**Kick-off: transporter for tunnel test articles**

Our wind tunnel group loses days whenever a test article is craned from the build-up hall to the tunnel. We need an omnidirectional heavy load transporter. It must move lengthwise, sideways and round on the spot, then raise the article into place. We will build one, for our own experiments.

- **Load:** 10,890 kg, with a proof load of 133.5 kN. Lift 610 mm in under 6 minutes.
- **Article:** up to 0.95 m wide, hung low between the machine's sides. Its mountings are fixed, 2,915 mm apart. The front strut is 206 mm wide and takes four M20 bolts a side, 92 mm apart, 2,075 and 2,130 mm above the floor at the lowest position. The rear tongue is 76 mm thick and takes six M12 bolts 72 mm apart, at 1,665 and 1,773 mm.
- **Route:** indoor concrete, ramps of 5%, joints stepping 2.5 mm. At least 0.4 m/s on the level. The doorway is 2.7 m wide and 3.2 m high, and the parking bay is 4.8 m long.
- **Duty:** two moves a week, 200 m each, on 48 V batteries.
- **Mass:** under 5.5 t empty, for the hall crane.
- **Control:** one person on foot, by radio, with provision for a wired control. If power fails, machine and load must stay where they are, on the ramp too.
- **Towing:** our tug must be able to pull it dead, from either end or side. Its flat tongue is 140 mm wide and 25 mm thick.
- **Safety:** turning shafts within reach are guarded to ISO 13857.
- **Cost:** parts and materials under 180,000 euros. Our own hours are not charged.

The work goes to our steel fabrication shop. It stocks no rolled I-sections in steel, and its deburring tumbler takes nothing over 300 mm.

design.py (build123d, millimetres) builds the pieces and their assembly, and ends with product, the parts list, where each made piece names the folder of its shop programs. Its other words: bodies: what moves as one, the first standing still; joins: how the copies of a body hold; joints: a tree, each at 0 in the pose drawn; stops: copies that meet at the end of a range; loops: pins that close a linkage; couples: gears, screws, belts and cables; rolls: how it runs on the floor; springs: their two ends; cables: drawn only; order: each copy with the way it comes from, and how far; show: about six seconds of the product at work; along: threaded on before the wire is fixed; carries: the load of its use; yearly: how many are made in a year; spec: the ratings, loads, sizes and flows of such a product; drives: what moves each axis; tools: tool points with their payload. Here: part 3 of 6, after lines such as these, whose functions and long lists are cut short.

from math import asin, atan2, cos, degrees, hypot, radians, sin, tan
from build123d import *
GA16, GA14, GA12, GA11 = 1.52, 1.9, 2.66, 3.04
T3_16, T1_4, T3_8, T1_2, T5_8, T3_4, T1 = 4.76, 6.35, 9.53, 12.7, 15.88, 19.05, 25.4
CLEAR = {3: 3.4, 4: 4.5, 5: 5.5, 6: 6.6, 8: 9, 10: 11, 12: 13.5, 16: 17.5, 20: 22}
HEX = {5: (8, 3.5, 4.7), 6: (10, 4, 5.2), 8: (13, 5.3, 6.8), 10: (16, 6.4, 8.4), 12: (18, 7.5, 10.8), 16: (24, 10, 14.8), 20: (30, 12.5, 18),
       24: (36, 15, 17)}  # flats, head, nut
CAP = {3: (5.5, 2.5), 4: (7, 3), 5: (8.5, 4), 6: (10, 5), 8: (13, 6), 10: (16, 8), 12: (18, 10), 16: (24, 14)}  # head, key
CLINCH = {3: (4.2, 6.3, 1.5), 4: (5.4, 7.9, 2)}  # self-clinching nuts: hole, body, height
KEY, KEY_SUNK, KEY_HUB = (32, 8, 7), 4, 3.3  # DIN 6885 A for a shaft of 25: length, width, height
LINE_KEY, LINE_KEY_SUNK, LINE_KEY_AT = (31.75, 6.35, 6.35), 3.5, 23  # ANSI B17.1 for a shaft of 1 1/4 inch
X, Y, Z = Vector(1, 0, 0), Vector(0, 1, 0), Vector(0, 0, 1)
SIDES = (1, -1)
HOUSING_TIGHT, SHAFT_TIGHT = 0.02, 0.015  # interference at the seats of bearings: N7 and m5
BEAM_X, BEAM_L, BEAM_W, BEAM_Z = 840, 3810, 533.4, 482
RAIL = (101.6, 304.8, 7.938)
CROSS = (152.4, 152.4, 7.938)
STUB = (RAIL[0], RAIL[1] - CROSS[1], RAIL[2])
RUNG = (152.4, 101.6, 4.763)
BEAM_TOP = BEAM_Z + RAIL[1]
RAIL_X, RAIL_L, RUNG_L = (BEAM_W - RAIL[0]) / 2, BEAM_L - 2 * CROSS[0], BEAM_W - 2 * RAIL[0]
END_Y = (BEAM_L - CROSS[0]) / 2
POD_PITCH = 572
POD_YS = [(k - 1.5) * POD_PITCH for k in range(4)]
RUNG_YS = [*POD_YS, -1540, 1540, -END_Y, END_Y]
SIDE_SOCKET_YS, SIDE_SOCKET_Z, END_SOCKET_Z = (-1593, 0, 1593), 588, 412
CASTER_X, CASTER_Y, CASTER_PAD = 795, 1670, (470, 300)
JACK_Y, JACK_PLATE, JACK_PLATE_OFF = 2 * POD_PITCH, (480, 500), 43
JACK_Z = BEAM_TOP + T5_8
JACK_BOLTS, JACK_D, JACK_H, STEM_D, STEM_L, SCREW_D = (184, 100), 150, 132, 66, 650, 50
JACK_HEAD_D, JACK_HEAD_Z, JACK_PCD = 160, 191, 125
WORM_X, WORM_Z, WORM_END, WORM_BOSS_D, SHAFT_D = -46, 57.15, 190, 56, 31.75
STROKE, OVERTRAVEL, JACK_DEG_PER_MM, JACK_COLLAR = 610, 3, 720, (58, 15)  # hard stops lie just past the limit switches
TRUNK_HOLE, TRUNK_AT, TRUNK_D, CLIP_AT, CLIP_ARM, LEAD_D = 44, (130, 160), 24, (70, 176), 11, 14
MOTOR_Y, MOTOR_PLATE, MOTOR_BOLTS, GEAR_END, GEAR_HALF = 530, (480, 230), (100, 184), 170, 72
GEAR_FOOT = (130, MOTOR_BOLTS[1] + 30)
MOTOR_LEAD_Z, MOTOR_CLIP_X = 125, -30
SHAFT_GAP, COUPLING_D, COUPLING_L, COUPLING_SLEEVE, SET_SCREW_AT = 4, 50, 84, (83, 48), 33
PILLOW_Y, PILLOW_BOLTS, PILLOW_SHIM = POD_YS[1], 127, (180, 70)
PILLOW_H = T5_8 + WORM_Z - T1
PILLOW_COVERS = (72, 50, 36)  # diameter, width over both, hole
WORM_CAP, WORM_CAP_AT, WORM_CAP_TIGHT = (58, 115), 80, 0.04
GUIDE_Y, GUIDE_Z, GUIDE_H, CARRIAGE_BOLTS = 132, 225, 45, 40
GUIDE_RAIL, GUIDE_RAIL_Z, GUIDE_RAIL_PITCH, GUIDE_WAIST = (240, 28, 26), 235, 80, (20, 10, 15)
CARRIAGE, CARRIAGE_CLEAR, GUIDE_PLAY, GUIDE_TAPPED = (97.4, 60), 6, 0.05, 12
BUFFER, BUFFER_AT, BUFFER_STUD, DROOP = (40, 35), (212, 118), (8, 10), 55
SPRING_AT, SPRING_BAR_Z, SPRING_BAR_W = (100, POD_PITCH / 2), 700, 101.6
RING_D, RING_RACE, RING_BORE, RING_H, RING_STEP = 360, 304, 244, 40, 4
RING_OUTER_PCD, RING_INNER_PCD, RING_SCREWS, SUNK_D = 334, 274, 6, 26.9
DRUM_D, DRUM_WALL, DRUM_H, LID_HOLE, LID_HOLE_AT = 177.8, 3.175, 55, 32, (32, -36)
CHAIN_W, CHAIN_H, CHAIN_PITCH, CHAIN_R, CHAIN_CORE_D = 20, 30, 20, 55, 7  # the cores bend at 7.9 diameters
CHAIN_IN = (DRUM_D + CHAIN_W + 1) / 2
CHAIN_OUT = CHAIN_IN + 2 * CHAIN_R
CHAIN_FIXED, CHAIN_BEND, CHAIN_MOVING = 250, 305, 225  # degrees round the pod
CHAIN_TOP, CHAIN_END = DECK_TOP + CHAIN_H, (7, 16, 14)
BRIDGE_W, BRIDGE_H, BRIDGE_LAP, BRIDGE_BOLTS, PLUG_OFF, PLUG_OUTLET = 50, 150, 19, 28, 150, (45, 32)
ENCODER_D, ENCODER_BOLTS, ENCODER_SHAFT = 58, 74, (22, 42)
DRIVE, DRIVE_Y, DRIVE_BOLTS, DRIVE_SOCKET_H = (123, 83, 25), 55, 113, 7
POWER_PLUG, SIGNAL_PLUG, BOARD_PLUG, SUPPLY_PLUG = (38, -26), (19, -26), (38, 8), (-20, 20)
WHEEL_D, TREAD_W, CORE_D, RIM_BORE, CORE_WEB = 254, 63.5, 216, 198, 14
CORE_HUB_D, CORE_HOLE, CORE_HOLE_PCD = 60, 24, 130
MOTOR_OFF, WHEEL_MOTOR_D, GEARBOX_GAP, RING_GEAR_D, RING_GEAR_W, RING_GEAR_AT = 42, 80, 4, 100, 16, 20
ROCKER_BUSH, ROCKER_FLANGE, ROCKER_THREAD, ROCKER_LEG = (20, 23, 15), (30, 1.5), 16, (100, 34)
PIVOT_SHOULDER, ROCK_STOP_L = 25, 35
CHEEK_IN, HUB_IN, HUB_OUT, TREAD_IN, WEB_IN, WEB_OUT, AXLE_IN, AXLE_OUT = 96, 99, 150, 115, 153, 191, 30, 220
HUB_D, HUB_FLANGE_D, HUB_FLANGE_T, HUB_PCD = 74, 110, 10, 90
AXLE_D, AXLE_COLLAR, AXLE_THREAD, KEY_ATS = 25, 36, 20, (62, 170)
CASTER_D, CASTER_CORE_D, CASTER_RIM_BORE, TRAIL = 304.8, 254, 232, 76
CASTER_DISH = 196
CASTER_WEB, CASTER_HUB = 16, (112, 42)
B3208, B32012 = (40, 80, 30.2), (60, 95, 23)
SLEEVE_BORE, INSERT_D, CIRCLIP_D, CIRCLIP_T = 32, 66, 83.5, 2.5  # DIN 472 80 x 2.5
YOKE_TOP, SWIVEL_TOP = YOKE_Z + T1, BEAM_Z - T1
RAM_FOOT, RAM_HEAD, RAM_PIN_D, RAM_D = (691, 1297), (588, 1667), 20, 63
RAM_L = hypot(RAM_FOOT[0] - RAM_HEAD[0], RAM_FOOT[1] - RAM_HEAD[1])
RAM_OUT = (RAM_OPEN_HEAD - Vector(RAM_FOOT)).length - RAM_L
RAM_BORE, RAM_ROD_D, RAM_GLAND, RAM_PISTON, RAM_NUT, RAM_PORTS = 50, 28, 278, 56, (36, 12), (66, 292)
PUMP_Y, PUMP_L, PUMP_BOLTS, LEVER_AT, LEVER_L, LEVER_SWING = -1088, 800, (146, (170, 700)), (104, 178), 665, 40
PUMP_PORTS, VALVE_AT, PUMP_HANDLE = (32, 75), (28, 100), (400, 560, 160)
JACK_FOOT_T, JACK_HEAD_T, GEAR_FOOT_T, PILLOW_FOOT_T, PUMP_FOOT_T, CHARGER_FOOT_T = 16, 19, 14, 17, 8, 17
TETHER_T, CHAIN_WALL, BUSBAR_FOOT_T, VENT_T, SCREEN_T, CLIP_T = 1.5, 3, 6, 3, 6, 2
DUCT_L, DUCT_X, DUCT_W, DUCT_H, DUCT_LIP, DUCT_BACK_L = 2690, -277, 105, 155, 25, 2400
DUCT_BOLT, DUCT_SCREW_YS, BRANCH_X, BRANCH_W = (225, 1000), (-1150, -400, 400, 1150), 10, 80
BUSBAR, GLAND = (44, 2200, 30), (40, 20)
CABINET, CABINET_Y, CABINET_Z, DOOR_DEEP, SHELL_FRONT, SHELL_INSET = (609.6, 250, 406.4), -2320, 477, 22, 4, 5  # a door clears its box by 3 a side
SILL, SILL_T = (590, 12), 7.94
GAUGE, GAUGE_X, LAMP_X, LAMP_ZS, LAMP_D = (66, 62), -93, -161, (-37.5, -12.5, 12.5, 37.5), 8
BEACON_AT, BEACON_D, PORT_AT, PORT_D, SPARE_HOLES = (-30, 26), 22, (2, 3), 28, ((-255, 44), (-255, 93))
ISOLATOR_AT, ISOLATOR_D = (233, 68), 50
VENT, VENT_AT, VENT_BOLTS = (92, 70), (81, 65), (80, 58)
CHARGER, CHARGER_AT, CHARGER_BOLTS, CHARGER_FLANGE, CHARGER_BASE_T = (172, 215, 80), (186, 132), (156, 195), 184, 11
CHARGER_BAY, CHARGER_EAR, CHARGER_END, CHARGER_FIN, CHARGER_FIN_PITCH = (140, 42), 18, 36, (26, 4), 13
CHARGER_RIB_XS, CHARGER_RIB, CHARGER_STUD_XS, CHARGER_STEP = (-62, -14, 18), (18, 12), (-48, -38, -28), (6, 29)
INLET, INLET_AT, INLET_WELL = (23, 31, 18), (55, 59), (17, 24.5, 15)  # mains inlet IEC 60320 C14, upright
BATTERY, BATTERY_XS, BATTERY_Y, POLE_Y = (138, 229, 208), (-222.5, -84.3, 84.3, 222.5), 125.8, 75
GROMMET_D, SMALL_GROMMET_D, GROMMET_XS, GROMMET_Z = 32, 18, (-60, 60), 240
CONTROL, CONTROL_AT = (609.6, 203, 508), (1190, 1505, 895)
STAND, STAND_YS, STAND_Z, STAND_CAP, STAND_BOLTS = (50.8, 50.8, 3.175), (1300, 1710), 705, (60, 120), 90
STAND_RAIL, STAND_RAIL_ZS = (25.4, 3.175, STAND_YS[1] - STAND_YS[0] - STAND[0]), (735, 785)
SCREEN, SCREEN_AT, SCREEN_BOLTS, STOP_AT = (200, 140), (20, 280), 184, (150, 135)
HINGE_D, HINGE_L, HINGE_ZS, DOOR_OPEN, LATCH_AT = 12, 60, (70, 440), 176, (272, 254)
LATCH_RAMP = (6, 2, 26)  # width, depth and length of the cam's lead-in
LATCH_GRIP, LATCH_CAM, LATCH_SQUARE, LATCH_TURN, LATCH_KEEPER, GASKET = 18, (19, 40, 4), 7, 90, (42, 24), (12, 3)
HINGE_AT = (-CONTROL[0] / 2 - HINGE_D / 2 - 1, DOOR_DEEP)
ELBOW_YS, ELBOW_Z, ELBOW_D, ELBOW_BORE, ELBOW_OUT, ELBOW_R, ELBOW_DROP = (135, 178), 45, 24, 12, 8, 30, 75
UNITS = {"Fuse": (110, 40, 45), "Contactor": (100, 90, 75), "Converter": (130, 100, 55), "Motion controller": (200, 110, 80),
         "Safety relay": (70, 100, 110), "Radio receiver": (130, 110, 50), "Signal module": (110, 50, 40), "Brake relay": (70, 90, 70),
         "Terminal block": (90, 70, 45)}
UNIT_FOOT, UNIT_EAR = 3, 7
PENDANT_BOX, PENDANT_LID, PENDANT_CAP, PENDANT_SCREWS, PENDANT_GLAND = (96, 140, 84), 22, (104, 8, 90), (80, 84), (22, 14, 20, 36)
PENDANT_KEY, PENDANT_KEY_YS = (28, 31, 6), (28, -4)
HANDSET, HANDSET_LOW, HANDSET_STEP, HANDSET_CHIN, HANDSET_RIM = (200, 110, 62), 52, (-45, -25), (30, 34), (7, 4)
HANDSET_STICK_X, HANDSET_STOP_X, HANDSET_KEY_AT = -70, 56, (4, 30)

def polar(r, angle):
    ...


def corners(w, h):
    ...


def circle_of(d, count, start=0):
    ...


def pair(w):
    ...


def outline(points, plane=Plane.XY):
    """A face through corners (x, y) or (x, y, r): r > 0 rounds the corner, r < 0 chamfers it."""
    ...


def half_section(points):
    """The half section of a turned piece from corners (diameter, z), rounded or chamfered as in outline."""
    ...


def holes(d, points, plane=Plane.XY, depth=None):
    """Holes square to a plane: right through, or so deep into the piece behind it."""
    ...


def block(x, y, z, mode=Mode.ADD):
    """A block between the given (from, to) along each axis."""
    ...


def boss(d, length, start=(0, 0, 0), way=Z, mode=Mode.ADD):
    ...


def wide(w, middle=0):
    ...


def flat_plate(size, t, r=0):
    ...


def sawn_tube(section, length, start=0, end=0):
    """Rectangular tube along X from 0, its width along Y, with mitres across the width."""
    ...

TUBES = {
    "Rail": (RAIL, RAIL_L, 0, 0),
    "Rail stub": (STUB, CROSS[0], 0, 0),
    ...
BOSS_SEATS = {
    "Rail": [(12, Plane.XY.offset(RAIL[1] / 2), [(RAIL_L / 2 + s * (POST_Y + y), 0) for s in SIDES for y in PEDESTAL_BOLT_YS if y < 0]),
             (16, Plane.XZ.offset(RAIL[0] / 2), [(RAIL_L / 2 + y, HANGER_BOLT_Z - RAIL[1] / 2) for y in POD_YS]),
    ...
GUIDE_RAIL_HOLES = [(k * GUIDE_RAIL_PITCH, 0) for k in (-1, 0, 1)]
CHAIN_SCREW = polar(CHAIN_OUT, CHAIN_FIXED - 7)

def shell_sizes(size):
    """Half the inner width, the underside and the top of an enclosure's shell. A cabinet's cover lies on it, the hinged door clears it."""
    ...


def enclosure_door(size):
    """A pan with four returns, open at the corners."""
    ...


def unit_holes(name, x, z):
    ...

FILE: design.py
def make_control_door():
    with BuildPart() as door:
        add(enclosure_door(CONTROL))
        with BuildSketch(Plane.XZ):
            with Locations(SCREEN_AT):
                RectangleRounded(SCREEN[0] - 30, SCREEN[1] - 20, 2)
        extrude(amount=-GA14, mode=Mode.SUBTRACT)
        holes(CLINCH[4][0], [(SCREEN_AT[0] + x, SCREEN_AT[1]) for x, _ in pair(SCREEN_BOLTS)], Plane.XZ, GA14)
        holes(BEACON_D + 0.5, [STOP_AT], Plane.XZ, GA14)
        holes(BEACON_D + 0.5, [LATCH_AT], Plane.XZ, GA14)
    return door.part


def make_stand_leg():
    return sawn_tube(*TUBES["Stand leg"])

def make_stand_rail():
    d, wall, length = STAND_RAIL
    with BuildPart() as rail:
        boss(d, length)
        holes(d - 2 * wall, [(0, 0)])
    return rail.part


def make_stand_cap():
    with BuildPart() as cap:
        add(flat_plate(STAND_CAP, T3_8, 6))
        holes(8, [(0, s * STAND_BOLTS / 2) for s in SIDES])
    return cap.part


# ================================================================ standard parts
def make_hex_bolt(d, length):
    flats, head, _ = HEX[d]
    with BuildPart() as bolt:
        with BuildSketch():
            RegularPolygon(flats / 2, 6, major_radius=False)
        extrude(amount=head)
        boss(d, length, way=-Z)
    return bolt.part


def make_cap_screw(d, length):
    head, key = CAP[d]
    with BuildPart() as screw:
        boss(head, d)
        boss(d, length, way=-Z)
        with BuildSketch(Plane.XY.offset(d)):
            RegularPolygon(key / 2, 6, major_radius=False)
        extrude(amount=-0.55 * d, mode=Mode.SUBTRACT)
    return screw.part


def make_flat_screw(d, length, head=SUNK_D, key=8):
    with BuildPart() as screw:
        revolve(half_section([(0, -length), (d, -length), (d, (d - head) / 2), (head, 0), (0, 0)]))
        with BuildSketch():
            RegularPolygon(key / 2, 6, major_radius=False)
        extrude(amount=-key / 2, mode=Mode.SUBTRACT)
    return screw.part


def make_rod(d, length):
    with BuildPart() as rod:
        boss(d, length, way=-Z)
    return rod.part


def make_stud(d, length):
    with BuildPart() as stud:
        boss(d, length)
    return stud.part


def make_clinch_nut(d):
    shank, body, high = CLINCH[d]
    with BuildPart() as nut:
        revolve(half_section([(d, -0.9), (shank, -0.9), (shank, 0), (body, 0), (body, high), (d, high)]))
    return nut.part


def make_cable_clip(d):
    """A lined loop about Y, with its tab toward +X."""
    middle, arm = (0, -7.5, d / 2 + CLIP_T), d / 2 + CLIP_ARM
    with BuildPart() as clip:
        boss(d + 2 * CLIP_T - 0.2, 15, middle, Y)
        block((0, arm + 8), wide(15), (0, CLIP_T))
        boss(d - 0.2, 15, middle, Y, Mode.SUBTRACT)
        holes(CLEAR[6], [(arm, 0)])
    return clip.part


def make_grease_nipple():
    with BuildPart() as nipple:
        revolve(half_section([(0, -5), (6, -5), (6, 0), (8, 0), (8, 4), (4.5, 5), (4.5, 8), (6.5, 9), (6.5, 11), (3, 13), (0, 13)]))
    return nipple.part


def make_button_screw(d, length):
    head, high = {3: (5.7, 1.65), 4: (7.6, 2.2), 5: (9.5, 2.75), 6: (10.5, 3.3), 8: (14, 4.4), 10: (17.5, 5.5)}[d]
    with BuildPart() as screw:
        revolve(half_section([(0, -length), (d, -length), (d, 0), (head, 0), (head * 0.92, high * 0.4), (head * 0.45, high), (0, high)]))
    return screw.part


def make_nut(d, nylon=False):
    flats, _, high = HEX[d]
    with BuildPart() as nut:
        with BuildSketch():
            RegularPolygon(flats / 2, 6, major_radius=False)
        extrude(amount=high)
        if nylon:
            boss(flats * 0.87, 0.3 * d, (0, 0, high))
        holes(d, [(0, 0)])
    return nut.part


def make_ring(bore, d, high):
    """A washer, standoff or plain pin."""
    with BuildPart() as ring:
        boss(d, high)
        if bore:
            holes(bore, [(0, 0)])
    return ring.part


def make_dowel(d, length):
    with BuildPart() as pin:
        revolve(half_section([(0, 0), (d, 0, -d / 10), (d, length, -d / 10), (0, length)]))
    return pin.part


def make_bearing_ring(size, outer):
    bore, d, w = size
    split_d = (bore + d) / 2
    inside, outside = (split_d + 0.4, d) if outer else (bore, split_d - 0.4)
    with BuildPart() as ring:
        revolve(half_section([(inside, 0, -1), (outside, 0, -1), (outside, w, -1), (inside, w, -1)]))
    return ring.part


def make_key(size):
    with BuildPart() as key:
        with BuildSketch():
            SlotOverall(*size[:2])
        extrude(amount=size[2])
    return key.part


def make_set_screw(d, length):
    with BuildPart() as screw:
        revolve(half_section([(0, -length), (d, -length, -d / 10), (d, 0), (0, 0)]))
        with BuildSketch():
            RegularPolygon(d / 4, 6, major_radius=False)
        extrude(amount=-d / 2, mode=Mode.SUBTRACT)
    return screw.part


def make_pivot_screw():
    """A shoulder screw, with its shoulder's end in z = 0."""
    d, top = ROCKER_BUSH[0] - 0.05, PIVOT_SHOULDER + 14
    with BuildPart() as screw:
        revolve(half_section([(0, -22), (ROCKER_THREAD, -22, -1.5), (ROCKER_THREAD, -3), (13, -3), (13, 0), (d, 0, -0.3),
                              (d, PIVOT_SHOULDER), (30, PIVOT_SHOULDER), (30, top, -1), (0, top)]))
        with BuildSketch(Plane.XY.offset(top)):
            RegularPolygon(5, 6, major_radius=False)
        extrude(amount=-8, mode=Mode.SUBTRACT)
    return screw.part


def make_pivot_bush():
    (bore, d, length), (flange, t) = ROCKER_BUSH, ROCKER_FLANGE
    with BuildPart() as bush:
        revolve(half_section([(bore, -length, -0.3), (d, -length, -0.6), (d, 0), (flange, 0), (flange, t), (bore, t, -0.5)]))
    return bush.part


def make_circlip():
    with BuildPart() as clip:
        add(make_ring(B3208[1] - 9, CIRCLIP_D, CIRCLIP_T))
        block((0, CIRCLIP_D), wide(16), (0, CIRCLIP_T), Mode.SUBTRACT)
    return clip.part


def make_slotted_nut(thread, d, high):
    with BuildPart() as nut:
        add(make_ring(thread, d, high))
        with PolarLocations(d / 2, 4):
            Box(0.08 * d, d // 10, 30, mode=Mode.SUBTRACT)
    return nut.part


# ================================================================ bought wheels, and bought units of the pods
def guide_section(play):
    """The rail's waisted section, which the carriage's balls grip."""
    (_, w, h), (waist, low, high) = GUIDE_RAIL, GUIDE_WAIST
    flank = (w - waist) / 2
    side = [(w / 2 + play, 0), (w / 2 + play, low - flank + play), (waist / 2 + play, low + play), (waist / 2 + play, high - play),
            (w / 2 + play, high + flank - play), (w / 2 + play, h + play, -2)]
    return outline(side + [(-y, *rest) for y, *rest in side[::-1]], Plane.YZ)


def make_guide_rail():
    """Tapped from below, so that no screw lies under the carriage."""
    with BuildPart() as rail:
        extrude(guide_section(0), GUIDE_RAIL[0] / 2, both=True)
        holes(8, GUIDE_RAIL_HOLES, Plane.XY.offset(GUIDE_TAPPED), GUIDE_TAPPED)
    return rail.part


CARRIAGE_SPOTS = [(GUIDE_Z - GUIDE_RAIL_Z + x, y) for x, y in corners(CARRIAGE_BOLTS, CARRIAGE_BOLTS)]


def make_guide_carriage():
    along = wide(CARRIAGE[0], GUIDE_Z - GUIDE_RAIL_Z)
    with BuildPart() as carriage:
        block(along, wide(CARRIAGE[1]), (CARRIAGE_CLEAR, GUIDE_H))
        boss(8, 12, (along[0], 0, GUIDE_H - 9), -X)  # grease nipple
        extrude(guide_section(GUIDE_PLAY), GUIDE_RAIL[0], both=True, mode=Mode.SUBTRACT)
        holes(8, CARRIAGE_SPOTS, Plane.XY.offset(GUIDE_H), GUIDE_TAPPED)
    return carriage.part


def make_buffer():
    (d, h), (stud, length) = BUFFER, BUFFER_STUD
    with BuildPart() as buffer:
        revolve(half_section([(0, -length), (stud, -length), (stud, 0), (d, 0), (d, h, 4), (0, h)]))
    return buffer.part


def make_slewing_outer():
    with BuildPart() as ring:
        race, mid = RING_RACE + 0.6, RING_H / 2 - RING_STEP / 2
        revolve(half_section([(race, 0), (RING_D, 0, -1), (RING_D, RING_H, -1), (race, RING_H), (race, mid + 4.3), (race + 8, mid + 0.3), (race + 8, mid - 0.3), (race, mid - 4.3)]))
        holes(12, circle_of(RING_OUTER_PCD, RING_SCREWS), Plane.XY.offset(RING_H), 25)
    return ring.part


def make_slewing_inner():
    with BuildPart() as ring:
        low, mid = -RING_STEP, RING_H / 2 - RING_STEP / 2
        revolve(half_section([(RING_BORE, low, -1), (RING_RACE, low), (RING_RACE, mid - 4.2), (RING_RACE + 8, mid - 0.2), (RING_RACE + 8, mid + 0.2),
                              (RING_RACE, mid + 4.2), (RING_RACE, low + RING_H), (RING_BORE, low + RING_H, -1)]))
        holes(12, circle_of(RING_INNER_PCD, RING_SCREWS), Plane.XY.offset(low + 25), 25)
    return ring.part


def make_wheel_core():
    out = TREAD_IN + TREAD_W
    with BuildPart() as core:
        revolve(half_section([
            (AXLE_D, WEB_IN, -0.5), (CORE_HUB_D, WEB_IN, -1), (CORE_HUB_D, out - CORE_WEB, 5), (RIM_BORE, out - CORE_WEB, 5), (RIM_BORE, TREAD_IN, -1),
            (CORE_D, TREAD_IN), (CORE_D, out), (CORE_HUB_D, out), (CORE_HUB_D, WEB_OUT, -1), (AXLE_D, WEB_OUT, -0.5)]))
        block((0, AXLE_D / 2 + KEY_HUB), wide(KEY[1]), (WEB_IN, WEB_OUT), Mode.SUBTRACT)
        holes(CORE_HOLE, circle_of(CORE_HOLE_PCD, 8, 22.5))
    return core.part


def tread(bore, d, start, crown):
    """Polyurethane that the wheel's maker casts and cures on the primed core."""
    with BuildPart() as ring:
        revolve(half_section([(bore, start), (d, start, crown), (d, start + TREAD_W, crown), (bore, start + TREAD_W)]))
    return ring.part


def make_wheel_tread():
    return tread(CORE_D, WHEEL_D, TREAD_IN, 6)


def make_caster_core():
    seat, half, hub = B3208[1] - HOUSING_TIGHT, B3208[2] / 2, CASTER_HUB[1] / 2
    groove = half + CIRCLIP_T + 0.15
    side = [(CASTER_CORE_D, TREAD_W / 2), (CASTER_RIM_BORE, TREAD_W / 2, 4), (CASTER_DISH, CASTER_WEB / 2, 10),
            (CASTER_HUB[0], CASTER_WEB / 2, 5), (CASTER_HUB[0], hub, -1)]
    with BuildPart() as core:
        revolve(half_section([(d, -z, *r) for d, z, *r in side[::-1]] + side + [
            (seat, hub, -0.5), (seat, groove), (CIRCLIP_D, groove), (CIRCLIP_D, half), (seat, half), (seat, -half), (seat - 10, -half), (seat - 10, -hub, -0.5)]))
    return core.part


def make_caster_tread():
    return tread(CASTER_CORE_D, CASTER_D, -TREAD_W / 2, 16)


# The gearmotor's pieces share the axle's frame: Z along the axle, Y up. The pinion and motor stand upright beside the axle.
MOTOR_AXIS_Z = (GEARBOX_GAP + CHEEK_IN) / 2
MOTOR_STACK = (80, 189, 224, 244)  # above the axle: motor foot, brake, encoder, top
POWER_SOCKET, SIGNAL_SOCKET = (51, MOTOR_STACK[1] - 18), (38, MOTOR_STACK[3] - 10)  # from the motor's axis, and above the axle


def on_motor(y):
    return (-MOTOR_OFF, y, MOTOR_AXIS_Z)


def make_wheel_gearbox():
    back = -MOTOR_OFF - WHEEL_MOTOR_D / 2 - 2
    with BuildPart() as box:
        extrude(outline([(back, -60, 12), (60, -60, 30), (60, 60, 30), (back, 60, 2)], Plane.XY.offset(GEARBOX_GAP)), CHEEK_IN - GEARBOX_GAP)
        boss(HUB_D, 2.5, (0, 0, CHEEK_IN))
        boss(WHEEL_MOTOR_D, MOTOR_STACK[0] - 60, on_motor(60), Y)
        holes(40.2, [(0, 0)])
        boss(RING_GEAR_D + 2, RING_GEAR_W + 0.4, (0, 0, RING_GEAR_AT - 0.2), mode=Mode.SUBTRACT)
        holes(8, circle_of(HUB_PCD, 4, 45), Plane.XY.offset(CHEEK_IN), 16)
    return box.part


def make_gearbox_output():
    with BuildPart() as shaft:
        boss(40, CHEEK_IN - GEARBOX_GAP, (0, 0, GEARBOX_GAP))
        boss(RING_GEAR_D, RING_GEAR_W, (0, 0, RING_GEAR_AT))
        holes(AXLE_D, [(0, 0)])
        block((0, AXLE_D / 2 + KEY_HUB), wide(KEY[1]), (0, CHEEK_IN), Mode.SUBTRACT)
    return shaft.part


def make_wheel_motor():
    foot, top = MOTOR_STACK[:2]
    with BuildPart() as motor:
        boss(WHEEL_MOTOR_D, top - foot, on_motor(foot), Y)
        with Locations(*[Plane(on_motor(y), z_dir=Y).location for y in (foot + 14, top - 14)]):
            Cylinder(WHEEL_MOTOR_D / 2, 2, mode=Mode.SUBTRACT)
            Cylinder(WHEEL_MOTOR_D / 2 - 2, 2)
        block(wide(30, POWER_SOCKET[0] - MOTOR_OFF - 2), (POWER_SOCKET[1] - 26, POWER_SOCKET[1]), wide(26, MOTOR_AXIS_Z))
    return motor.part


def make_motor_brake():
    with BuildPart() as brake:
        boss(WHEEL_MOTOR_D - 2, MOTOR_STACK[2] - MOTOR_STACK[1], on_motor(MOTOR_STACK[1]), Y)
    return brake.part


def make_motor_encoder():
    with BuildPart() as encoder:
        boss(56, MOTOR_STACK[3] - MOTOR_STACK[2], on_motor(MOTOR_STACK[2]), Y)
        boss(14, SIGNAL_SOCKET[0], on_motor(SIGNAL_SOCKET[1]), -Z)
    return encoder.part


def make_steering_encoder():
    with BuildPart() as encoder:
        boss(ENCODER_D, 36)
        block(wide(ENCODER_BOLTS + 10), wide(14), (0, TETHER_T))  # spring tether
        boss(14, ENCODER_D / 2 + 14, (0, 0, 22), Y)
        holes(ENCODER_SHAFT[0] + 0.2, [(0, 0)])
        holes(CLEAR[3], pair(ENCODER_BOLTS))
    return encoder.part


def make_pod_drive():
    w, d, h = DRIVE
    with BuildPart() as drive:
        block(wide(w), wide(d), (0, UNIT_FOOT))
        block(wide(w - 22), wide(d), (0, h))
        with Locations(*[(s * x, y, h) for s in SIDES for x, y in (POWER_PLUG, SIGNAL_PLUG)], (*BOARD_PLUG, h)):
            Box(14, 14, 2 * DRIVE_SOCKET_H)  # keyed sockets for the motors, their encoders and the board
        with Locations((*SUPPLY_PLUG, h)):
            Box(16, 34, 2 * DRIVE_SOCKET_H)
        holes(CLEAR[4], pair(DRIVE_BOLTS))
    return drive.part


def make_pod_plug():
    """The socket on a pod's bridge, with its angled plug."""
    with BuildPart() as plug:
        add(panel_fitting(PORT_D, 25, 40, 8))
        revolve(half_section([(0, 8), (34, 8), (34, PLUG_OUTLET[1] + 16, 6), (0, PLUG_OUTLET[1] + 16)]))
        boss(22, PLUG_OUTLET[0], (0, 0, PLUG_OUTLET[1]), X)
    return plug.part


def chain_track():
    """The middle line of the cable chain, from its fixed end to its moving end."""
    turn = Vector(*polar(CHAIN_IN + CHAIN_R, CHAIN_BEND))
    return Wire([
        Edge.make_three_point_arc(*[polar(CHAIN_OUT, a) for a in (CHAIN_FIXED, CHAIN_BEND - 1, CHAIN_BEND)]),
        Edge.make_three_point_arc(*[turn + Vector(*polar(CHAIN_R, CHAIN_BEND + a)) for a in (0, 90, 180)]),
        Edge.make_three_point_arc(*[polar(CHAIN_IN, a) for a in (CHAIN_BEND, CHAIN_BEND - 1, CHAIN_MOVING)])])


def make_cable_chain():
    track = chain_track()
    links = round(track.length / CHAIN_PITCH)
    stations = [(track.position_at(k / links), Z.cross(track.tangent_at(k / links))) for k in range(links + 1)]
    with BuildPart() as chain:
        band = [[tuple(p + across * (s * (CHAIN_W / 2 - 0.5)))[:2] for p, across in stations] for s in SIDES]
        for z in (0, CHAIN_H - CHAIN_WALL):
            extrude(outline(band[0] + band[1][::-1], Plane.XY.offset(z)), CHAIN_WALL)
        for side in band:
            with Locations(*[Plane((*spot, CHAIN_H / 2), x_dir=across, z_dir=Z).location for spot, (_, across) in zip(side, stations)]):
                Box(1, 6, CHAIN_H)  # crossbars
        extrude(outline([polar(CHAIN_OUT + r, CHAIN_FIXED + a) for r, a in ((-8, -10), (8, -10), (8, 1), (-8, 1))]), CHAIN_WALL)  # fixed bracket
        holes(CLEAR[5], [CHAIN_SCREW])
    return chain.part


def make_chain_end():
    """The lug on the chain's last link, which is screwed to the drum."""
    t, w, h = CHAIN_END
    with BuildPart() as lug:
        block((0, -DRUM_D / 2 - t), wide(w), (0.3, h))
        holes(DRUM_D, [(0, 0)])
        holes(CLEAR[4], [(0, h / 2)], Plane.YZ)
    return lug.part


# ================================================================ bought units of the lift
JACK_TOP, COLLAR_Z = JACK_H + 12, -STROKE - JACK_COLLAR[1]


def make_jack_body():
    with BuildPart() as body:
        add(flat_plate((JACK_BOLTS[0] + 44, JACK_D), JACK_FOOT_T, 12))
        revolve(half_section([(0, -STEM_L), (STEM_D, -STEM_L, -2), (STEM_D, 0), (JACK_D - 6, 0), (JACK_D - 6, JACK_H - 22), (JACK_D, JACK_H - 22),
                              (JACK_D, JACK_H, -3), (80, JACK_H), (76, JACK_TOP), (0, JACK_TOP)]))
        boss(WORM_BOSS_D, 200, (WORM_X, -100, WORM_Z), Y)
        holes(SCREW_D + 0.2, [(0, 0)], Plane.XY.offset(JACK_TOP), STEM_L)
        shoulder = COLLAR_Z + STROKE + OVERTRAVEL
        holes(JACK_COLLAR[0] + 1, [(0, 0)], Plane.XY.offset(shoulder), STEM_L + shoulder - 5)
        boss(SHAFT_D + 0.2, 200, (WORM_X, -100, WORM_Z), Y, Mode.SUBTRACT)
        boss(41, 60, (WORM_X, -30, WORM_Z), Y, Mode.SUBTRACT)
        holes(CLEAR[16], corners(*JACK_BOLTS))
    return body.part


def make_jack_screw():
    """The hub of its head stops it going down, and the collar on its tail going up."""
    (collar, length), hub, under = JACK_COLLAR, JACK_TOP + OVERTRAVEL, JACK_HEAD_Z - JACK_HEAD_T
    with BuildPart() as screw:
        revolve(half_section([(0, COLLAR_Z - length), (collar, COLLAR_Z - length), (collar, COLLAR_Z), (SCREW_D, COLLAR_Z), (SCREW_D, hub), (70, hub),
                              (70, under), (JACK_HEAD_D, under, -1), (JACK_HEAD_D, JACK_HEAD_Z, -1), (0, JACK_HEAD_Z)]))
        holes(12, circle_of(JACK_PCD, 4, 45))
    return screw.part


LINE_KEY_Z = SHAFT_D / 2 - LINE_KEY_SUNK


def drive_shaft(end):
    """A double-ended shaft along Y at the height of the jacks' worms, with a key in each end."""
    with BuildPart() as shaft:
        boss(SHAFT_D, 2 * end, (0, -end, WORM_Z), Y)
        with Locations(*[(0, s * (end - LINE_KEY_AT), WORM_Z + LINE_KEY_Z) for s in SIDES]):
            add(make_key(LINE_KEY), rotation=(0, 0, 90))
    return shaft.part


def make_coupling():
    """Two keyed hubs whose crowned teeth run in a nylon sleeve. It takes 1 degree and 0.4 of offset, so that a pair lets the short shaft
    lie 4 out of line."""
    (d, length), bore, end = COUPLING_SLEEVE, SHAFT_D + 0.05, COUPLING_L / 2
    side = [(bore, end, -1), (COUPLING_D, end, -1), (COUPLING_D, length / 2), (d, length / 2, -3)]
    with BuildPart() as coupling:
        revolve(half_section(side + [(across, -z, *r) for across, z, *r in side[::-1]]))
        block(wide(LINE_KEY[1] + 0.05), (0, LINE_KEY_Z + LINE_KEY[2] + 0.2), (-end, end), Mode.SUBTRACT)
        for s in SIDES:
            boss(6, COUPLING_D, (0, 0, s * SET_SCREW_AT), Y, Mode.SUBTRACT)
    return coupling.part


def make_jack_worm():
    with BuildPart() as worm:
        with Locations((WORM_X, 0)):
            add(drive_shaft(WORM_END))
        boss(40, 58, (WORM_X, -29, WORM_Z), Y)
    return worm.part


def make_worm_cap():
    """Pressed onto a jack's boss, over the keyed end of the worm that drives nothing"""
    (d, length), bore = WORM_CAP, WORM_BOSS_D - WORM_CAP_TIGHT
    deep = length - (d - WORM_BOSS_D) / 2
    with BuildPart() as cap:
        revolve(half_section([(0, deep), (bore, deep, 2), (bore, 0, -0.5), (d, 0), (d, length, 3), (0, length)]))
    return cap.part


LIFT_MOTOR_Z, MOTOR_CLIP_SCREW = 98, (MOTOR_CLIP_X, MOTOR_LEAD_Z + LEAD_D / 2 + CLIP_ARM)


def make_lift_gearbox():
    with BuildPart() as box:
        add(flat_plate(GEAR_FOOT, GEAR_FOOT_T, 8))
        extrude(outline([(-65, 0), (65, 0), (65, DUCT_H, 20), (-65, DUCT_H, 20)], Plane.XZ), GEAR_HALF, both=True)  # the wireway's lid lies on it
        boss(84, 164, (0, -82, WORM_Z), Y)
        boss(100, 7, (65, 0, LIFT_MOTOR_Z), X)
        boss(SHAFT_D + 0.2, 164, (0, -82, WORM_Z), Y, Mode.SUBTRACT)
        holes(CLEAR[12], corners(*MOTOR_BOLTS))
        holes(6, [MOTOR_CLIP_SCREW], Plane.XZ.offset(GEAR_HALF), 14)
    return box.part


def make_lift_motor():
    """Brake motor with the box of its drive, and the box of the brake and limit switch."""
    with BuildPart() as motor:
        with Locations(Plane((72, 0, LIFT_MOTOR_Z), z_dir=X).location):
            add(revolve(half_section([(0, 0), (170, 0, 6), (170, 150, 6), (150, 150), (150, 176), (166, 176, 4), (166, 300, 24), (0, 300)]), mode=Mode.PRIVATE))
        for x, z in (((104, 200), (48, 146)), ((262, 356), (34, 122))):
            extrude(outline([(x[0], z[0], -10), (x[1], z[0], -10), (x[1], z[1], -10), (x[0], z[1], -10)], Plane.XZ), 125)
        with Locations(*[(372, 0, LIFT_MOTOR_Z + z) for z in (-42, -21, 0, 21, 42)]):
            Box(8, 76, 9, mode=Mode.SUBTRACT)  # fan grille
    return motor.part


def make_pillow_block():
    """An open end cover on each side shuts in the turning ring."""
    d, width, hole = PILLOW_COVERS
    with BuildPart() as housing:
        add(flat_plate((166, 46), PILLOW_FOOT_T, 8))
        boss(92, 30, (0, -15, PILLOW_H), Y)
        block(wide(86), wide(30), (0, PILLOW_H))
        boss(d, width, (0, -width / 2, PILLOW_H), Y)
        holes(hole, [(0, PILLOW_H)], Plane.XZ)
        boss(54.2, 46, (0, -23, PILLOW_H), Y, Mode.SUBTRACT)
        holes(CLEAR[12] + 1, pair(PILLOW_BOLTS))
    return housing.part


def make_pillow_insert():
    with BuildPart() as insert:
        boss(54, 42, (0, -21, PILLOW_H), Y)
        boss(SHAFT_D, 42, (0, -21, PILLOW_H), Y, Mode.SUBTRACT)
    return insert.part


def ram_clevis(z, way):
    """A clevis about the pin at z that opens along way."""
    with BuildPart() as clevis:
        boss(48, 52, (0, -26, z), Y)
        block(wide(48), wide(52), (z, z - way * 58))
        block(wide(60), wide(T3_4 + 1), (z - way * 46, z + way * 30), Mode.SUBTRACT)
        boss(RAM_PIN_D + 0.2, 52, (0, -26, z), Y, Mode.SUBTRACT)
    return clevis.part


def make_ram_barrel():
    with BuildPart() as barrel:
        add(ram_clevis(0, -1))
        boss(RAM_D - 6, 240, (0, 0, 58))
        for z in RAM_PORTS:
            block(wide(RAM_D), wide(RAM_D), wide(28, z))
            boss(18, RAM_D / 2 + 16, (0, 0, z), -X)
        holes(RAM_ROD_D + 0.2, [(0, 0)], Plane.XY.offset(RAM_L), RAM_L - RAM_GLAND)
        holes(RAM_BORE, [(0, 0)], Plane.XY.offset(RAM_GLAND), RAM_OUT + RAM_PISTON)
    return barrel.part


def make_ram_rod():
    """The piston bottoms when the arm is closed. The clevis is screwed along the rod until the jaws stand level, and locked by its nut."""
    piston = RAM_GLAND - RAM_OUT - RAM_PISTON
    with BuildPart() as rod:
        add(ram_clevis(RAM_L, 1))
        boss(RAM_ROD_D, RAM_L - 58 - piston, (0, 0, piston))
        boss(RAM_BORE - 0.1, RAM_PISTON, (0, 0, piston))
        with BuildSketch(Plane.XY.offset(RAM_L - 58)):
            RegularPolygon(RAM_NUT[0] / 2, 6, major_radius=False)
        extrude(amount=-RAM_NUT[1])
    return rod.part


def make_hand_pump():
    valve, lean, (start, end, top) = Vector(0, *VALVE_AT), Vector(0, -1, 3).normalized(), PUMP_HANDLE
    with BuildPart() as pump:
        block(wide(66), (0, 110), (50, 100))  # valve block
        extrude(outline([(60, 0), (280, 0), (280, 110, 10), (130, 130, 10), (60, 130, 10)], Plane.YZ), 36, both=True)
        block(wide(24), wide(36, LEVER_AT[0]), (120, LEVER_AT[1]))
        boss(36, 24, (-12, *LEVER_AT), X)
        with Locations(Plane((0, 280, 62), z_dir=Y).location):
            add(revolve(half_section([(0, 0), (110, 0), (110, PUMP_L - 340), (122, PUMP_L - 340), (122, PUMP_L - 280, 20), (0, PUMP_L - 280)]), mode=Mode.PRIVATE))
        for y in PUMP_BOLTS[1]:
            block(wide(PUMP_BOLTS[0] + 22), wide(40, y), (0, PUMP_FOOT_T))
            block(wide(50), wide(40, y), (0, 20))
        block(wide(20), wide(6, LEVER_AT[0] + LEVER_L - 20), (110, LEVER_AT[1] - 1))  # the lever's rest
        boss(36, 24, valve)
        boss(9, 80, valve + Z * 16, lean)
        boss(20, 34, valve + Z * 16 + lean * 70, lean)
        extrude(outline([(start, 114), (start + 12, 114), (start + 24, top - 12, 10), (end - 24, top - 12, 10), (end - 12, 114), (end, 114),
                         (end - 15, top, 20), (start + 15, top, 20)], Plane.YZ), 11, both=True)  # carrying handle
        boss(12.2, 24, (-12, *LEVER_AT), X, Mode.SUBTRACT)
        holes(CLEAR[8], [(s * PUMP_BOLTS[0] / 2, y) for s, y in zip(SIDES, PUMP_BOLTS[1])], Plane.XY.offset(PUMP_FOOT_T), PUMP_FOOT_T)
    return pump.part


def make_pump_lever():
    y, z = LEVER_AT
    with BuildPart() as lever:
        side = [(y - 20, z - 16, 8), (y + 60, z - 26, 8), (y + 150, z - 6), (y + 530, z - 6), (y + 530, z + 26), (y - 20, z + 26, 8)]
        extrude(outline(side, Plane.YZ), 18, both=True)
        block(wide(25), (y - 30, y + 530), (z - 40, z + 22), Mode.SUBTRACT)
        boss(26, LEVER_L - 520, (0, y + 520, z + 12), Y)
        boss(12, 36, (-18, y, z), X)
    return lever.part


# ================================================================ bought electrics
def make_unit(name):
    """A boxed unit on a foot, with two terminal strips."""
    w, h, deep = UNITS[name]
    with BuildPart() as unit:
        add(flat_plate((w, h), UNIT_FOOT, 3))
        add(flat_plate((w - 4 * UNIT_EAR, h), deep, 3))
        with Locations(*[(s * (w / 2 - 4 * UNIT_EAR), 0, deep) for s in SIDES]):
            Box(10, h * 0.6, 8)
        holes(CLEAR[4], unit_holes(name, 0, 0))
    return unit.part


def make_battery():
    w, d, h = BATTERY
    with BuildPart() as battery:
        add(flat_plate((w, d), h, 6))
        for s in SIDES:
            boss(16, 14, (0, s * POLE_Y, h))
    return battery.part


def make_side_foam():
    """Foam takes up the batteries' tolerance and keeps them off the vents."""
    return flat_plate((70, 150), shell_sizes(CABINET)[0] - BATTERY_XS[-1] - BATTERY[0] / 2)


def make_sill_foam():
    return flat_plate((SILL[0] - 20, SILL[1] - 2), BATTERY_Y - BATTERY[1] / 2 - GA14 - SILL_T)


def charger_plate(t):
    with BuildPart() as plate:
        add(flat_plate((CHARGER_FLANGE, CHARGER[1]), t, 8))
        holes(CLEAR[5], corners(*CHARGER_BOLTS))
    return plate.part


def make_charger_base():
    return charger_plate(CHARGER_BASE_T)


CHARGER_FRONT = CHARGER[1] / 2 - 4
INLET_PLACE = Pos(INLET_AT[0], CHARGER_FRONT + 2, INLET_AT[1]) * Rot(-90, 0, 0)


def make_charger():
    """The die-cast case, with its front toward +Y. It hangs with its fins down."""
    (w, d, h), (bay, roof), foot, front = CHARGER, CHARGER_BAY, CHARGER_FOOT_T, CHARGER_FRONT
    back, section = CHARGER_EAR - d / 2, lambda points, y: outline(points, Plane.XZ.offset(-y))
    flank = lambda s, inner: [(s * inner, foot), (s * w / 2, foot), (s * w / 2, roof), (s * (w / 2 - 2), h, 3), (s * inner, h)]
    with BuildPart() as charger:
        with Locations((0, 0, CHARGER_BASE_T)):
            add(charger_plate(foot - CHARGER_BASE_T))
        block(wide(bay), (-front, front), (foot, roof))
        for s in SIDES:
            inner = w / 2 - CHARGER_FIN[0]
            extrude(section(flank(s, inner), back), CHARGER_END, dir=Y)
            for k in range(1, 12):
                extrude(section(flank(s, inner), back + CHARGER_END + k * CHARGER_FIN_PITCH), CHARGER_FIN[1], dir=-Y)
        root, tip = CHARGER_RIB
        for x in (*CHARGER_RIB_XS, -CHARGER_RIB_XS[0]):
            extrude(section([(x - root / 2, roof), (x + root / 2, roof), (x + tip / 2, h, 3), (x - tip / 2, h, 3)], back), front - back, dir=Y)
        x, half = INLET_AT[0], INLET[0] / 2 + 3.5
        extrude(section([(x - half, roof), (x + half, roof), (x + half, h, 3), (x - half + 2, h, 3)], front), 60, dir=-Y)
        with Locations(INLET_PLACE):
            Box(*INLET, align=(Align.CENTER, Align.CENTER, Align.MAX), mode=Mode.SUBTRACT)
        (step, low), edge = CHARGER_STEP, bay / 2 - 2
        extrude(section([(-edge, foot), (edge, foot), (edge, roof - 1), (step, roof - 1), (step, low), (-edge, low)], front), 3, dir=Y)  # raised panel
        block((CHARGER_RIB_XS[0], CHARGER_RIB_XS[1]), (front - 30, front - 4), (roof, roof + 10))
        for x in CHARGER_STUD_XS:
            boss(8, 7, (x, front - 4, roof + 5), Y)  # capped service terminals
    return charger.part


def make_charger_inlet():
    (w, h, deep), (well_w, well_h, well) = INLET, INLET_WELL
    with BuildPart() as inlet:
        block(wide(w), wide(h), (-deep, 0))
        extrude(outline([(-well_w / 2, -well_h / 2, 2), (well_w / 2, -well_h / 2, -5), (well_w / 2, well_h / 2, -5), (-well_w / 2, well_h / 2, 2)]),
                -well, mode=Mode.SUBTRACT)
        for x, y in ((-2, -7), (2, 0), (-2, 7)):
            block(wide(4, x), wide(2, y), (-well, -3))
    return INLET_PLACE * inlet.part


def panel_fitting(thread, behind, head, high):
    """A fitting with its head on z = 0 and a threaded barrel behind the panel."""
    with BuildPart() as fitting:
        revolve(half_section([(0, -behind), (thread, -behind), (thread, 0), (head, 0), (head, high, high / 4), (0, high)]))
    return fitting.part


def make_isolator():
    return panel_fitting(ISOLATOR_D, 55, 64, 18)

def make_isolator_knob():
    with BuildPart() as knob:
        boss(58, 10, (0, 0, 18))
        extrude(outline([(-29, 28), (29, 28), (20, 62, 4), (-20, 62, 4)], Plane.XZ), 10, both=True)
        extrude(outline([(24, 18), (32.5, 18), (32.5, 3), (48, 3, 3), (48, 22, 3), (24, 44)], Plane.XZ), 4, both=True)
        holes(7, [(40, 13)], Plane.XZ)  # for a padlock
    return knob.part


def make_stop_button():
    with BuildPart() as button:
        add(panel_fitting(BEACON_D, 45, 30, 18))
        revolve(half_section([(0, 18), (20, 18), (20, 26), (40, 26), (40, 42, 6), (0, 42)]))
    return button.part


def make_gauge():
    with BuildPart() as gauge:
        add(flat_plate(GAUGE, 4, 2))
        block(wide(GAUGE[0] - 7), wide(GAUGE[1] - 7), (-24, 0))
    return gauge.part


def make_screen():
    w, h = SCREEN
    with BuildPart() as screen:
        add(flat_plate(SCREEN, SCREEN_T, 5))
        block(wide(w - 34), wide(h - 24), (-38, 0))
        block(wide(w - 44), wide(h - 40), (SCREEN_T - 1.5, SCREEN_T), Mode.SUBTRACT)
        holes(CLEAR[4], pair(SCREEN_BOLTS))
    return screen.part


def make_vent():
    with BuildPart() as vent:
        add(flat_plate(VENT, VENT_T, 4))
        with Locations(*[(0, k * 8) for k in range(-2, 3)]):
            Box(VENT[0] - 30, 3, 10, mode=Mode.SUBTRACT)
        holes(CLEAR[3], corners(*VENT_BOLTS))
    return vent.part


def make_light_pipe():
    with BuildPart() as pipe:
        revolve(half_section([(0, -4), (LAMP_D + 0.08, -4, -0.4), (LAMP_D + 0.08, 0), (0, 0)]))
        add(flat_plate((LAMP_D + 3, LAMP_D + 3), 2, 1))
    return pipe.part


def make_grommet(d, t):
    """For a hole of d in sheet of t."""
    with BuildPart() as grommet:
        revolve(half_section([(d - 6, 2), (d + 3, 2), (d + 3, 0), (d, 0), (d, -t), (d + 1.4, -t), (d, -t - 2), (d - 6, -t - 2)]))
    return grommet.part


def make_cable_gland():
    with BuildPart() as gland:
        add(panel_fitting(GROMMET_D, 10, *GLAND))
        holes(LEAD_D, [(0, 0)])
    return gland.part


def make_conduit_elbow():
    """Its thread points to -Z, and its tail to -Y."""
    with BuildPart() as elbow:
        with BuildLine(Plane.YZ):
            Line((0, 0), (0, ELBOW_OUT))
            CenterArc((-ELBOW_R, ELBOW_OUT), ELBOW_R, 0, 90)
            Line((-ELBOW_R, ELBOW_OUT + ELBOW_R), (-ELBOW_DROP, ELBOW_OUT + ELBOW_R))
        with BuildSketch():
            Circle(ELBOW_D / 2)
            Circle(ELBOW_BORE / 2, mode=Mode.SUBTRACT)
        sweep()
        revolve(half_section([(ELBOW_BORE, -10), (BEACON_D, -10), (BEACON_D, 0), (30, 0), (30, ELBOW_OUT - 1, -1), (ELBOW_BORE, ELBOW_OUT - 1)]))
    return elbow.part


def make_hinge_pin():
    """The lower half of a weld-on hinge, with its foot toward the box's side."""
    r, foot = HINGE_D / 2, -HINGE_AT[0] - CONTROL[0] / 2 + SHELL_INSET
    with BuildPart() as half:
        revolve(half_section([(0, -HINGE_L / 2), (HINGE_D, -HINGE_L / 2, 4), (HINGE_D, 0), (7, 0), (7, 18, -1), (0, 18)]))
        block((0, foot), (1, r), (5 - HINGE_L / 2, -1))
    return half.part


def make_hinge_socket():
    r = HINGE_D / 2
    with BuildPart() as half:
        revolve(half_section([(7.1, 0), (HINGE_D, 0), (HINGE_D, HINGE_L / 2, 4), (0, HINGE_L / 2), (0, 20), (7.1, 20)]))
        block((r - 2, r + 1), (-r, -1), (1, HINGE_L / 2 - 5))
    return half.part


def sector(r, start, end, z):
    return outline([(0, 0), *[polar(r, start + (end - start) * k / 4) for k in range(5)]], Plane.XY.offset(z))


def make_latch_housing():
    """The notch in its tail gives the cam a quarter turn."""
    with BuildPart() as housing:
        add(panel_fitting(BEACON_D, LATCH_GRIP, 28, 5))
        holes(12.2, [(0, 0)])
        extrude(sector(BEACON_D, 0, 30 + LATCH_TURN, -LATCH_GRIP), 3, mode=Mode.SUBTRACT)
    return housing.part


def make_latch_knob():
    back = -LATCH_GRIP - LATCH_CAM[2]
    with BuildPart() as knob:
        boss(12, LATCH_GRIP + 5, (0, 0, -LATCH_GRIP))
        boss(24, 8, (0, 0, 5))
        extrude(outline([(-20, 13), (20, 13), (17, 26, 4), (-17, 26, 4)], Plane.YZ), 4, both=True)
        extrude(sector(BEACON_D / 2 - 1, LATCH_TURN, 30 + LATCH_TURN, -LATCH_GRIP), 2.8)
        block(wide(LATCH_SQUARE), wide(LATCH_SQUARE), (back + 0.3, -LATCH_GRIP))
        boss(5, 16, (0, 0, back), mode=Mode.SUBTRACT)
    return knob.part


def make_latch_cam():
    """The ramps ride onto the keeper and draw the door against its gasket."""
    (w, reach, t), (run, rise, length) = LATCH_CAM, LATCH_RAMP
    with BuildPart() as cam:
        extrude(outline([(-w / 2, -reach, 4), (w / 2, -reach, 4), (w / 2, w / 2, 9), (-w / 2, w / 2, 9)]), -t)
        block(wide(LATCH_SQUARE + 0.1), wide(LATCH_SQUARE + 0.1), (-t, 0), Mode.SUBTRACT)
        for s in SIDES:
            ramp = outline([(s * w / 2, 0), (s * (w / 2 - run), 0), (s * w / 2, -rise)], Plane.XZ.offset(reach))
            extrude(ramp, length, dir=Y, mode=Mode.SUBTRACT)
    return cam.part


def make_door_gasket():
    """The box's edge squeezes it by 30%"""
    w, h = CONTROL[0] - 2 * SHELL_INSET + 2, CONTROL[2] - 2 * SHELL_INSET + 2
    with BuildPart() as gasket:
        with BuildSketch():
            Rectangle(w, h)
            Rectangle(w - 2 * GASKET[0], h - 2 * GASKET[0], mode=Mode.SUBTRACT)
        extrude(amount=GASKET[1])
    return gasket.part


def make_busbar():
    with BuildPart() as bar:
        add(flat_plate(BUSBAR[:2], BUSBAR[2]))
        spots = [(0, s * DUCT_BOLT[1]) for s in SIDES]
        holes(CLEAR[6], spots)
        holes(12, spots, Plane.XY.offset(BUSBAR[2]), BUSBAR[2] - BUSBAR_FOOT_T)
    return bar.part


def make_pendant_box():
    """A box with a screwed lid, a drip cap over its upper end and a gland in its left side."""
    (w, h, deep), (cap_w, cap_t, cap_deep), (gland, out, *spot) = PENDANT_BOX, PENDANT_CAP, PENDANT_GLAND
    with BuildPart() as box:
        add(flat_plate((w - 3, h - 3), deep - PENDANT_LID, 4))
        with Locations((0, 0, deep - PENDANT_LID)):
            add(flat_plate((w, h), PENDANT_LID, 5))
        chamfer(box.faces().sort_by(Axis.Z)[-1].edges(), 2)
        extrude(outline([(-cap_w / 2, h / 2 - 4), (cap_w / 2, h / 2 - 4), (cap_w / 2, h / 2 - 4 + cap_t, 4), (-cap_w / 2, h / 2 - 4 + cap_t, 4)]), cap_deep)
        block(wide(PENDANT_KEY[0] + 8), wide(2 * PENDANT_KEY[1] + 9, sum(PENDANT_KEY_YS) / 2), (deep, deep + 2))
        for y in PENDANT_KEY_YS:
            block(wide(PENDANT_KEY[0]), wide(PENDANT_KEY[1], y), (deep, deep + 2), Mode.SUBTRACT)
        holes(8, corners(*PENDANT_SCREWS), Plane.XY.offset(deep), 4)
        for x, y in corners(*PENDANT_SCREWS):
            boss(6, 3, (x, y, deep - 4))
        with BuildSketch(Plane.YZ.offset(2 - w / 2)):
            with Locations(tuple(spot)):
                RegularPolygon(gland / 2, 6, major_radius=False)
        extrude(amount=-out - 2)
    return box.part


def pendant_key(y, rise):
    """A square key, whose face rises toward its upper end."""
    (w, h, high), foot = PENDANT_KEY, PENDANT_BOX[2]
    with BuildPart() as key:
        extrude(outline([(y - h / 2, foot), (y + h / 2, foot), (y + h / 2, foot + high + rise, 2), (y - h / 2, foot + high, 2)], Plane.YZ), w / 2, both=True)
    return key.part


def make_pendant_rocker():
    return pendant_key(PENDANT_KEY_YS[0], 3)


def make_pendant_stop():
    return pendant_key(PENDANT_KEY_YS[1], 0)


def make_handset():
    """Its deck steps down under the joystick and its right end is undercut for the hand. A rim guards its front and back."""
    (w, d, h), (chin_w, chin_h), (rim, sunk) = HANDSET, HANDSET_CHIN, HANDSET_RIM
    side = outline([(-w / 2, 0, 10), (w / 2 - chin_w, 0, 14), (w / 2, chin_h, 14), (w / 2, h, 10), (HANDSET_STEP[1], h, 14), (HANDSET_STEP[0], HANDSET_LOW, 14),
                    (-w / 2, HANDSET_LOW, 10)], Plane.XZ)
    with BuildPart() as handset:
        extrude(side, d / 2, both=True)
        fillet([edge for edge in handset.edges() if abs(edge.center().Y) > 1], 2.5)
        panel = Face(side.outer_wire().offset_2d(-rim))
        for s in SIDES:
            extrude(Pos(0, s * d / 2) * panel, sunk, dir=Y * -s, mode=Mode.SUBTRACT)
        boss(34, 4, (HANDSET_STOP_X, 0, h))
    return handset.part


def make_handset_stick():
    """The joystick with its bellows and knob."""
    with BuildPart() as stick:
        revolve(half_section([(0, 0), (40, 0), (40, 5, 2), (30, 8), (33, 12, 1), (23, 15), (26, 19, 1), (12, 25), (12, 30), (26, 36, 3), (26, 50, 8), (0, 50)]))
    return Pos(HANDSET_STICK_X, 0, HANDSET_LOW) * stick.part


def make_handset_stop():
    with BuildPart() as button:
        revolve(half_section([(0, 0), (22, 0), (22, 10), (42, 10), (42, 24, 9), (0, 24)]))
    return Pos(HANDSET_STOP_X, 0, HANDSET[2] + 4) * button.part


def make_handset_key():
    """The key switch in the front, with its key."""
    with BuildPart() as switch:
        revolve(half_section([(0, 0), (28, 0), (28, 8, -2), (14, 8), (14, 11), (0, 11)]))
        extrude(outline([(-4, 11), (4, 11), (4, 16), (12, 19, 4), (12, 38, 8), (-12, 38, 8), (-12, 19, 4), (-4, 16)], Plane.YZ), 1.5, both=True)
        holes(6, [(0, 31)], Plane.YZ)
    return Pos(HANDSET_KEY_AT[0], HANDSET_RIM[1] - HANDSET[1] / 2, HANDSET_KEY_AT[1]) * Rot(90, 0, 0) * switch.part


# ================================================================ layout: where each copy stands, what it moves with, and its step of assembly
# Screws without a locknut are set with medium threadlocker.
PLACES, BODIES, JOINS, ORDER = {}, {"base": []}, [], []
JOINTS, STOPS, LOOPS, COUPLES, SPRINGS, DRIVES, WHEELS, CABLES = ([] for _ in range(8))


def at(x=0, y=0, z=0, up=Z, along=None):
    """A place whose own Z points along up. On an upright face its own Y points upward."""
    up = Vector(up)
    return Plane((x, y, z), x_dir=along or (Z.cross(up) if abs(up.Z) < 0.99 else X), z_dir=up).location


def tube_at(start, along, across):
    return at(*start, up=Vector(along).cross(Vector(across)), along=Vector(along))


def on(place, points, z=0, up=Z):
    return [place * at(x, y, z, up) for x, y in points]


def numbers(vector):
    return [round(v, 4) + 0.0 for v in vector]


def join(how, firsts, seconds):
    listed = lambda names: [names] if isinstance(names, str) else names
    JOINS.extend([a, b, how] for a in listed(firsts) for b in listed(seconds))


def travel(name):
    """How far a copy moves to be clear: a screw or pin its own length and 10 more, a nut or washer 40, anything else 250."""
    size = name.rpartition("-")[0].rpartition(" ")[2]
    return int(size.partition("x")[2]) + 10 if "x" in size and size[-1].isdigit() else 40 if size[-1:].isdigit() else 250


class Bench:
    """A frame of reference, the body that pieces put there move with, and the steps that put them."""

    def __init__(self, frame=Location(), body="base", steps=ORDER):
        self.frame, self.body, self.steps = frame, body, steps

    def moved(self, place=Location(), body=None):
        return Bench(self.frame * place, body or self.body, self.steps)

    def aside(self, place=Location(), body=None):
        """A bench for a group that is built on its own."""
        return Bench(self.frame * place, body or self.body, [])

    def point(self, *spot):
        return numbers((self.frame * Pos(*spot)).position)

    def way(self, vector):
        return numbers((self.frame * Pos(vector)).position - self.frame.position)

    def copy(self, piece, place, body=None):
        PLACES.setdefault(piece, []).append(self.frame * place)
        name = f"{piece}-{len(PLACES[piece])}"
        BODIES.setdefault(body or self.body, []).append(name)
        return name

    def step(self, names, way, **words):
        if "path" in words:
            words["path"] = [self.way(move) for move in words["path"]]
        elif "in_place" not in words:
            words = {"from": self.way(way), "travel": travel(names[0]), **words}
        self.steps.append({"put": names, **words})

    def put(self, piece, places, way=None, weld=(), press=(), **words):
        """Copies of one piece. Unless a way is given, each comes in along its own Z. A tube gets its tapped bosses at once."""
        single, batches, names = isinstance(places, Location), {}, []
        for place in [places] if single else places:
            names.append(self.copy(piece, place))
            batches.setdefault(tuple(numbers(way or Plane(place).z_dir)), []).append(names[-1])
        for direction, batch in batches.items():
            self.step(batch, Vector(direction), **words)
        join("weld", names, weld)
        join("press", names, press)
        for d, wall, spots in BOSS_SEATS.get(piece, ()):
            self.put({12: "Small boss", 16: "Large boss"}[d], on(places * wall.location, spots), weld=names)
        return names[0] if single else names

    def clinch(self, d, places, sheet):
        self.put(f"Clinch nut M{d}", places, press=sheet, travel=8)

    def tuck(self, piece, places, out, aside):
        """Screws or nuts under an overhang: each side's come in from that side, and then along their axis."""
        for s in SIDES:
            batch = [place for place in places if s * place.position.X > 0]
            self.put(piece, batch, path=[Plane(batch[0]).z_dir * out, X * (s * aside)])

    def unit(self, parts, place, way=None, **words):
        """The pieces of one bought unit, each with its body."""
        names = [self.copy(piece, place, body) for piece, body in parts.items()]
        self.step(names, way or Plane(place).z_dir, **words)
        return names

    def mount(self, group, name, way=Z, **words):
        name = f"{name} {sum(step.get('group', '').startswith(name) for step in GROUPS) + 1}"
        GROUPS.append({"group": name, "steps": group.steps})
        ORDER.append(GROUPS[-1])
        self.step([f"@{name}"], way, **words)

    def joint(self, name, kind, parent, spot, axis, **words):
        JOINTS.append({"name": name, "type": kind, "on": parent, "moves": name, "at": self.point(*spot), "axis": self.way(axis), **words})


GROUPS, FLOOR = [], Bench()
BEAMS = {s: FLOOR.moved(Rot(0, 0, 90 - 90 * s) * Pos(BEAM_X, 0, 0)) for s in SIDES}  # +X outward; the left beam is the right one turned round
HALVES = (Location(), Rot(0, 0, 180))
SIDE_NAMES = {1: "right", -1: "left"}
SIDE_SOCKETS = [at(BEAM_W / 2, y, SIDE_SOCKET_Z, X) for y in SIDE_SOCKET_YS]
END_SOCKET = at(0, -BEAM_L / 2, END_SOCKET_Z, -Y)
JACK_PLATES, RAILS = {}, {}


def weld_ladder(side):
    """One side beam: two rails on edge, with end tubes, rungs and seats. All seams are MIG-welded."""
    beam = BEAMS[side]
    RAILS[side] = rails = [beam.put("Rail", half * tube_at((RAIL_X, -RAIL_L / 2, BEAM_Z + RAIL[1] / 2), Y, -X), Z) for half in HALVES]
    beam.put("Spring bar", [at(0, k * POD_PITCH, SPRING_BAR_Z) for k in range(-2, 3)], weld=rails)
    rung = lambda y: tube_at((-RUNG_L / 2, y, BEAM_TOP - RUNG[1] / 2), X, Y)
    rungs = beam.put("Rung", [rung(y) for y in RUNG_YS if abs(y) < END_Y], Z, weld=rails)
    ends = {}
    for end, half in zip((-1, 1), HALVES):
        ends[end * side] = tube = beam.put("End tube", half * tube_at((-BEAM_W / 2, -END_Y, BEAM_Z + CROSS[1] / 2), X, Y), Y * end, weld=rails)
        stubs = [beam.put("Rail stub", tube_at((s * RAIL_X, end * RAIL_L / 2, BEAM_TOP - STUB[1] / 2), Y * end, -X * end), Z, weld=[tube, rail])
                 for s, rail in zip(SIDES, rails)]
        beam.put("Rung", rung(end * END_Y), Z, weld=stubs)
        beam.put("Caster pad", at(0, end * CASTER_Y, SWIVEL_TOP), -Z, weld=rails)
        JACK_PLATES[side, end * side] = beam.put("Jack plate", half * Rot(0, 0, 180) * at(0, JACK_Y, BEAM_TOP), weld=rails)
    plate = beam.put("Motor plate", at(0, side * MOTOR_Y, BEAM_TOP), weld=rails)
    for floor, way in (("Gearbox floor", -side), ("Shaft floor", side)):  # flush with the plate's top, where the seam is dressed
        beam.put(floor, at(WORM_X, side * MOTOR_Y, JACK_Z - T1_4, along=X * way), weld=plate)
    beam.put("Pillow shim", at(WORM_X, side * PILLOW_Y, BEAM_TOP), weld=rungs[POD_YS.index(side * PILLOW_Y)])
    beam.put("Socket pad", SIDE_SOCKETS, weld=rails[0])
    return rails, ends
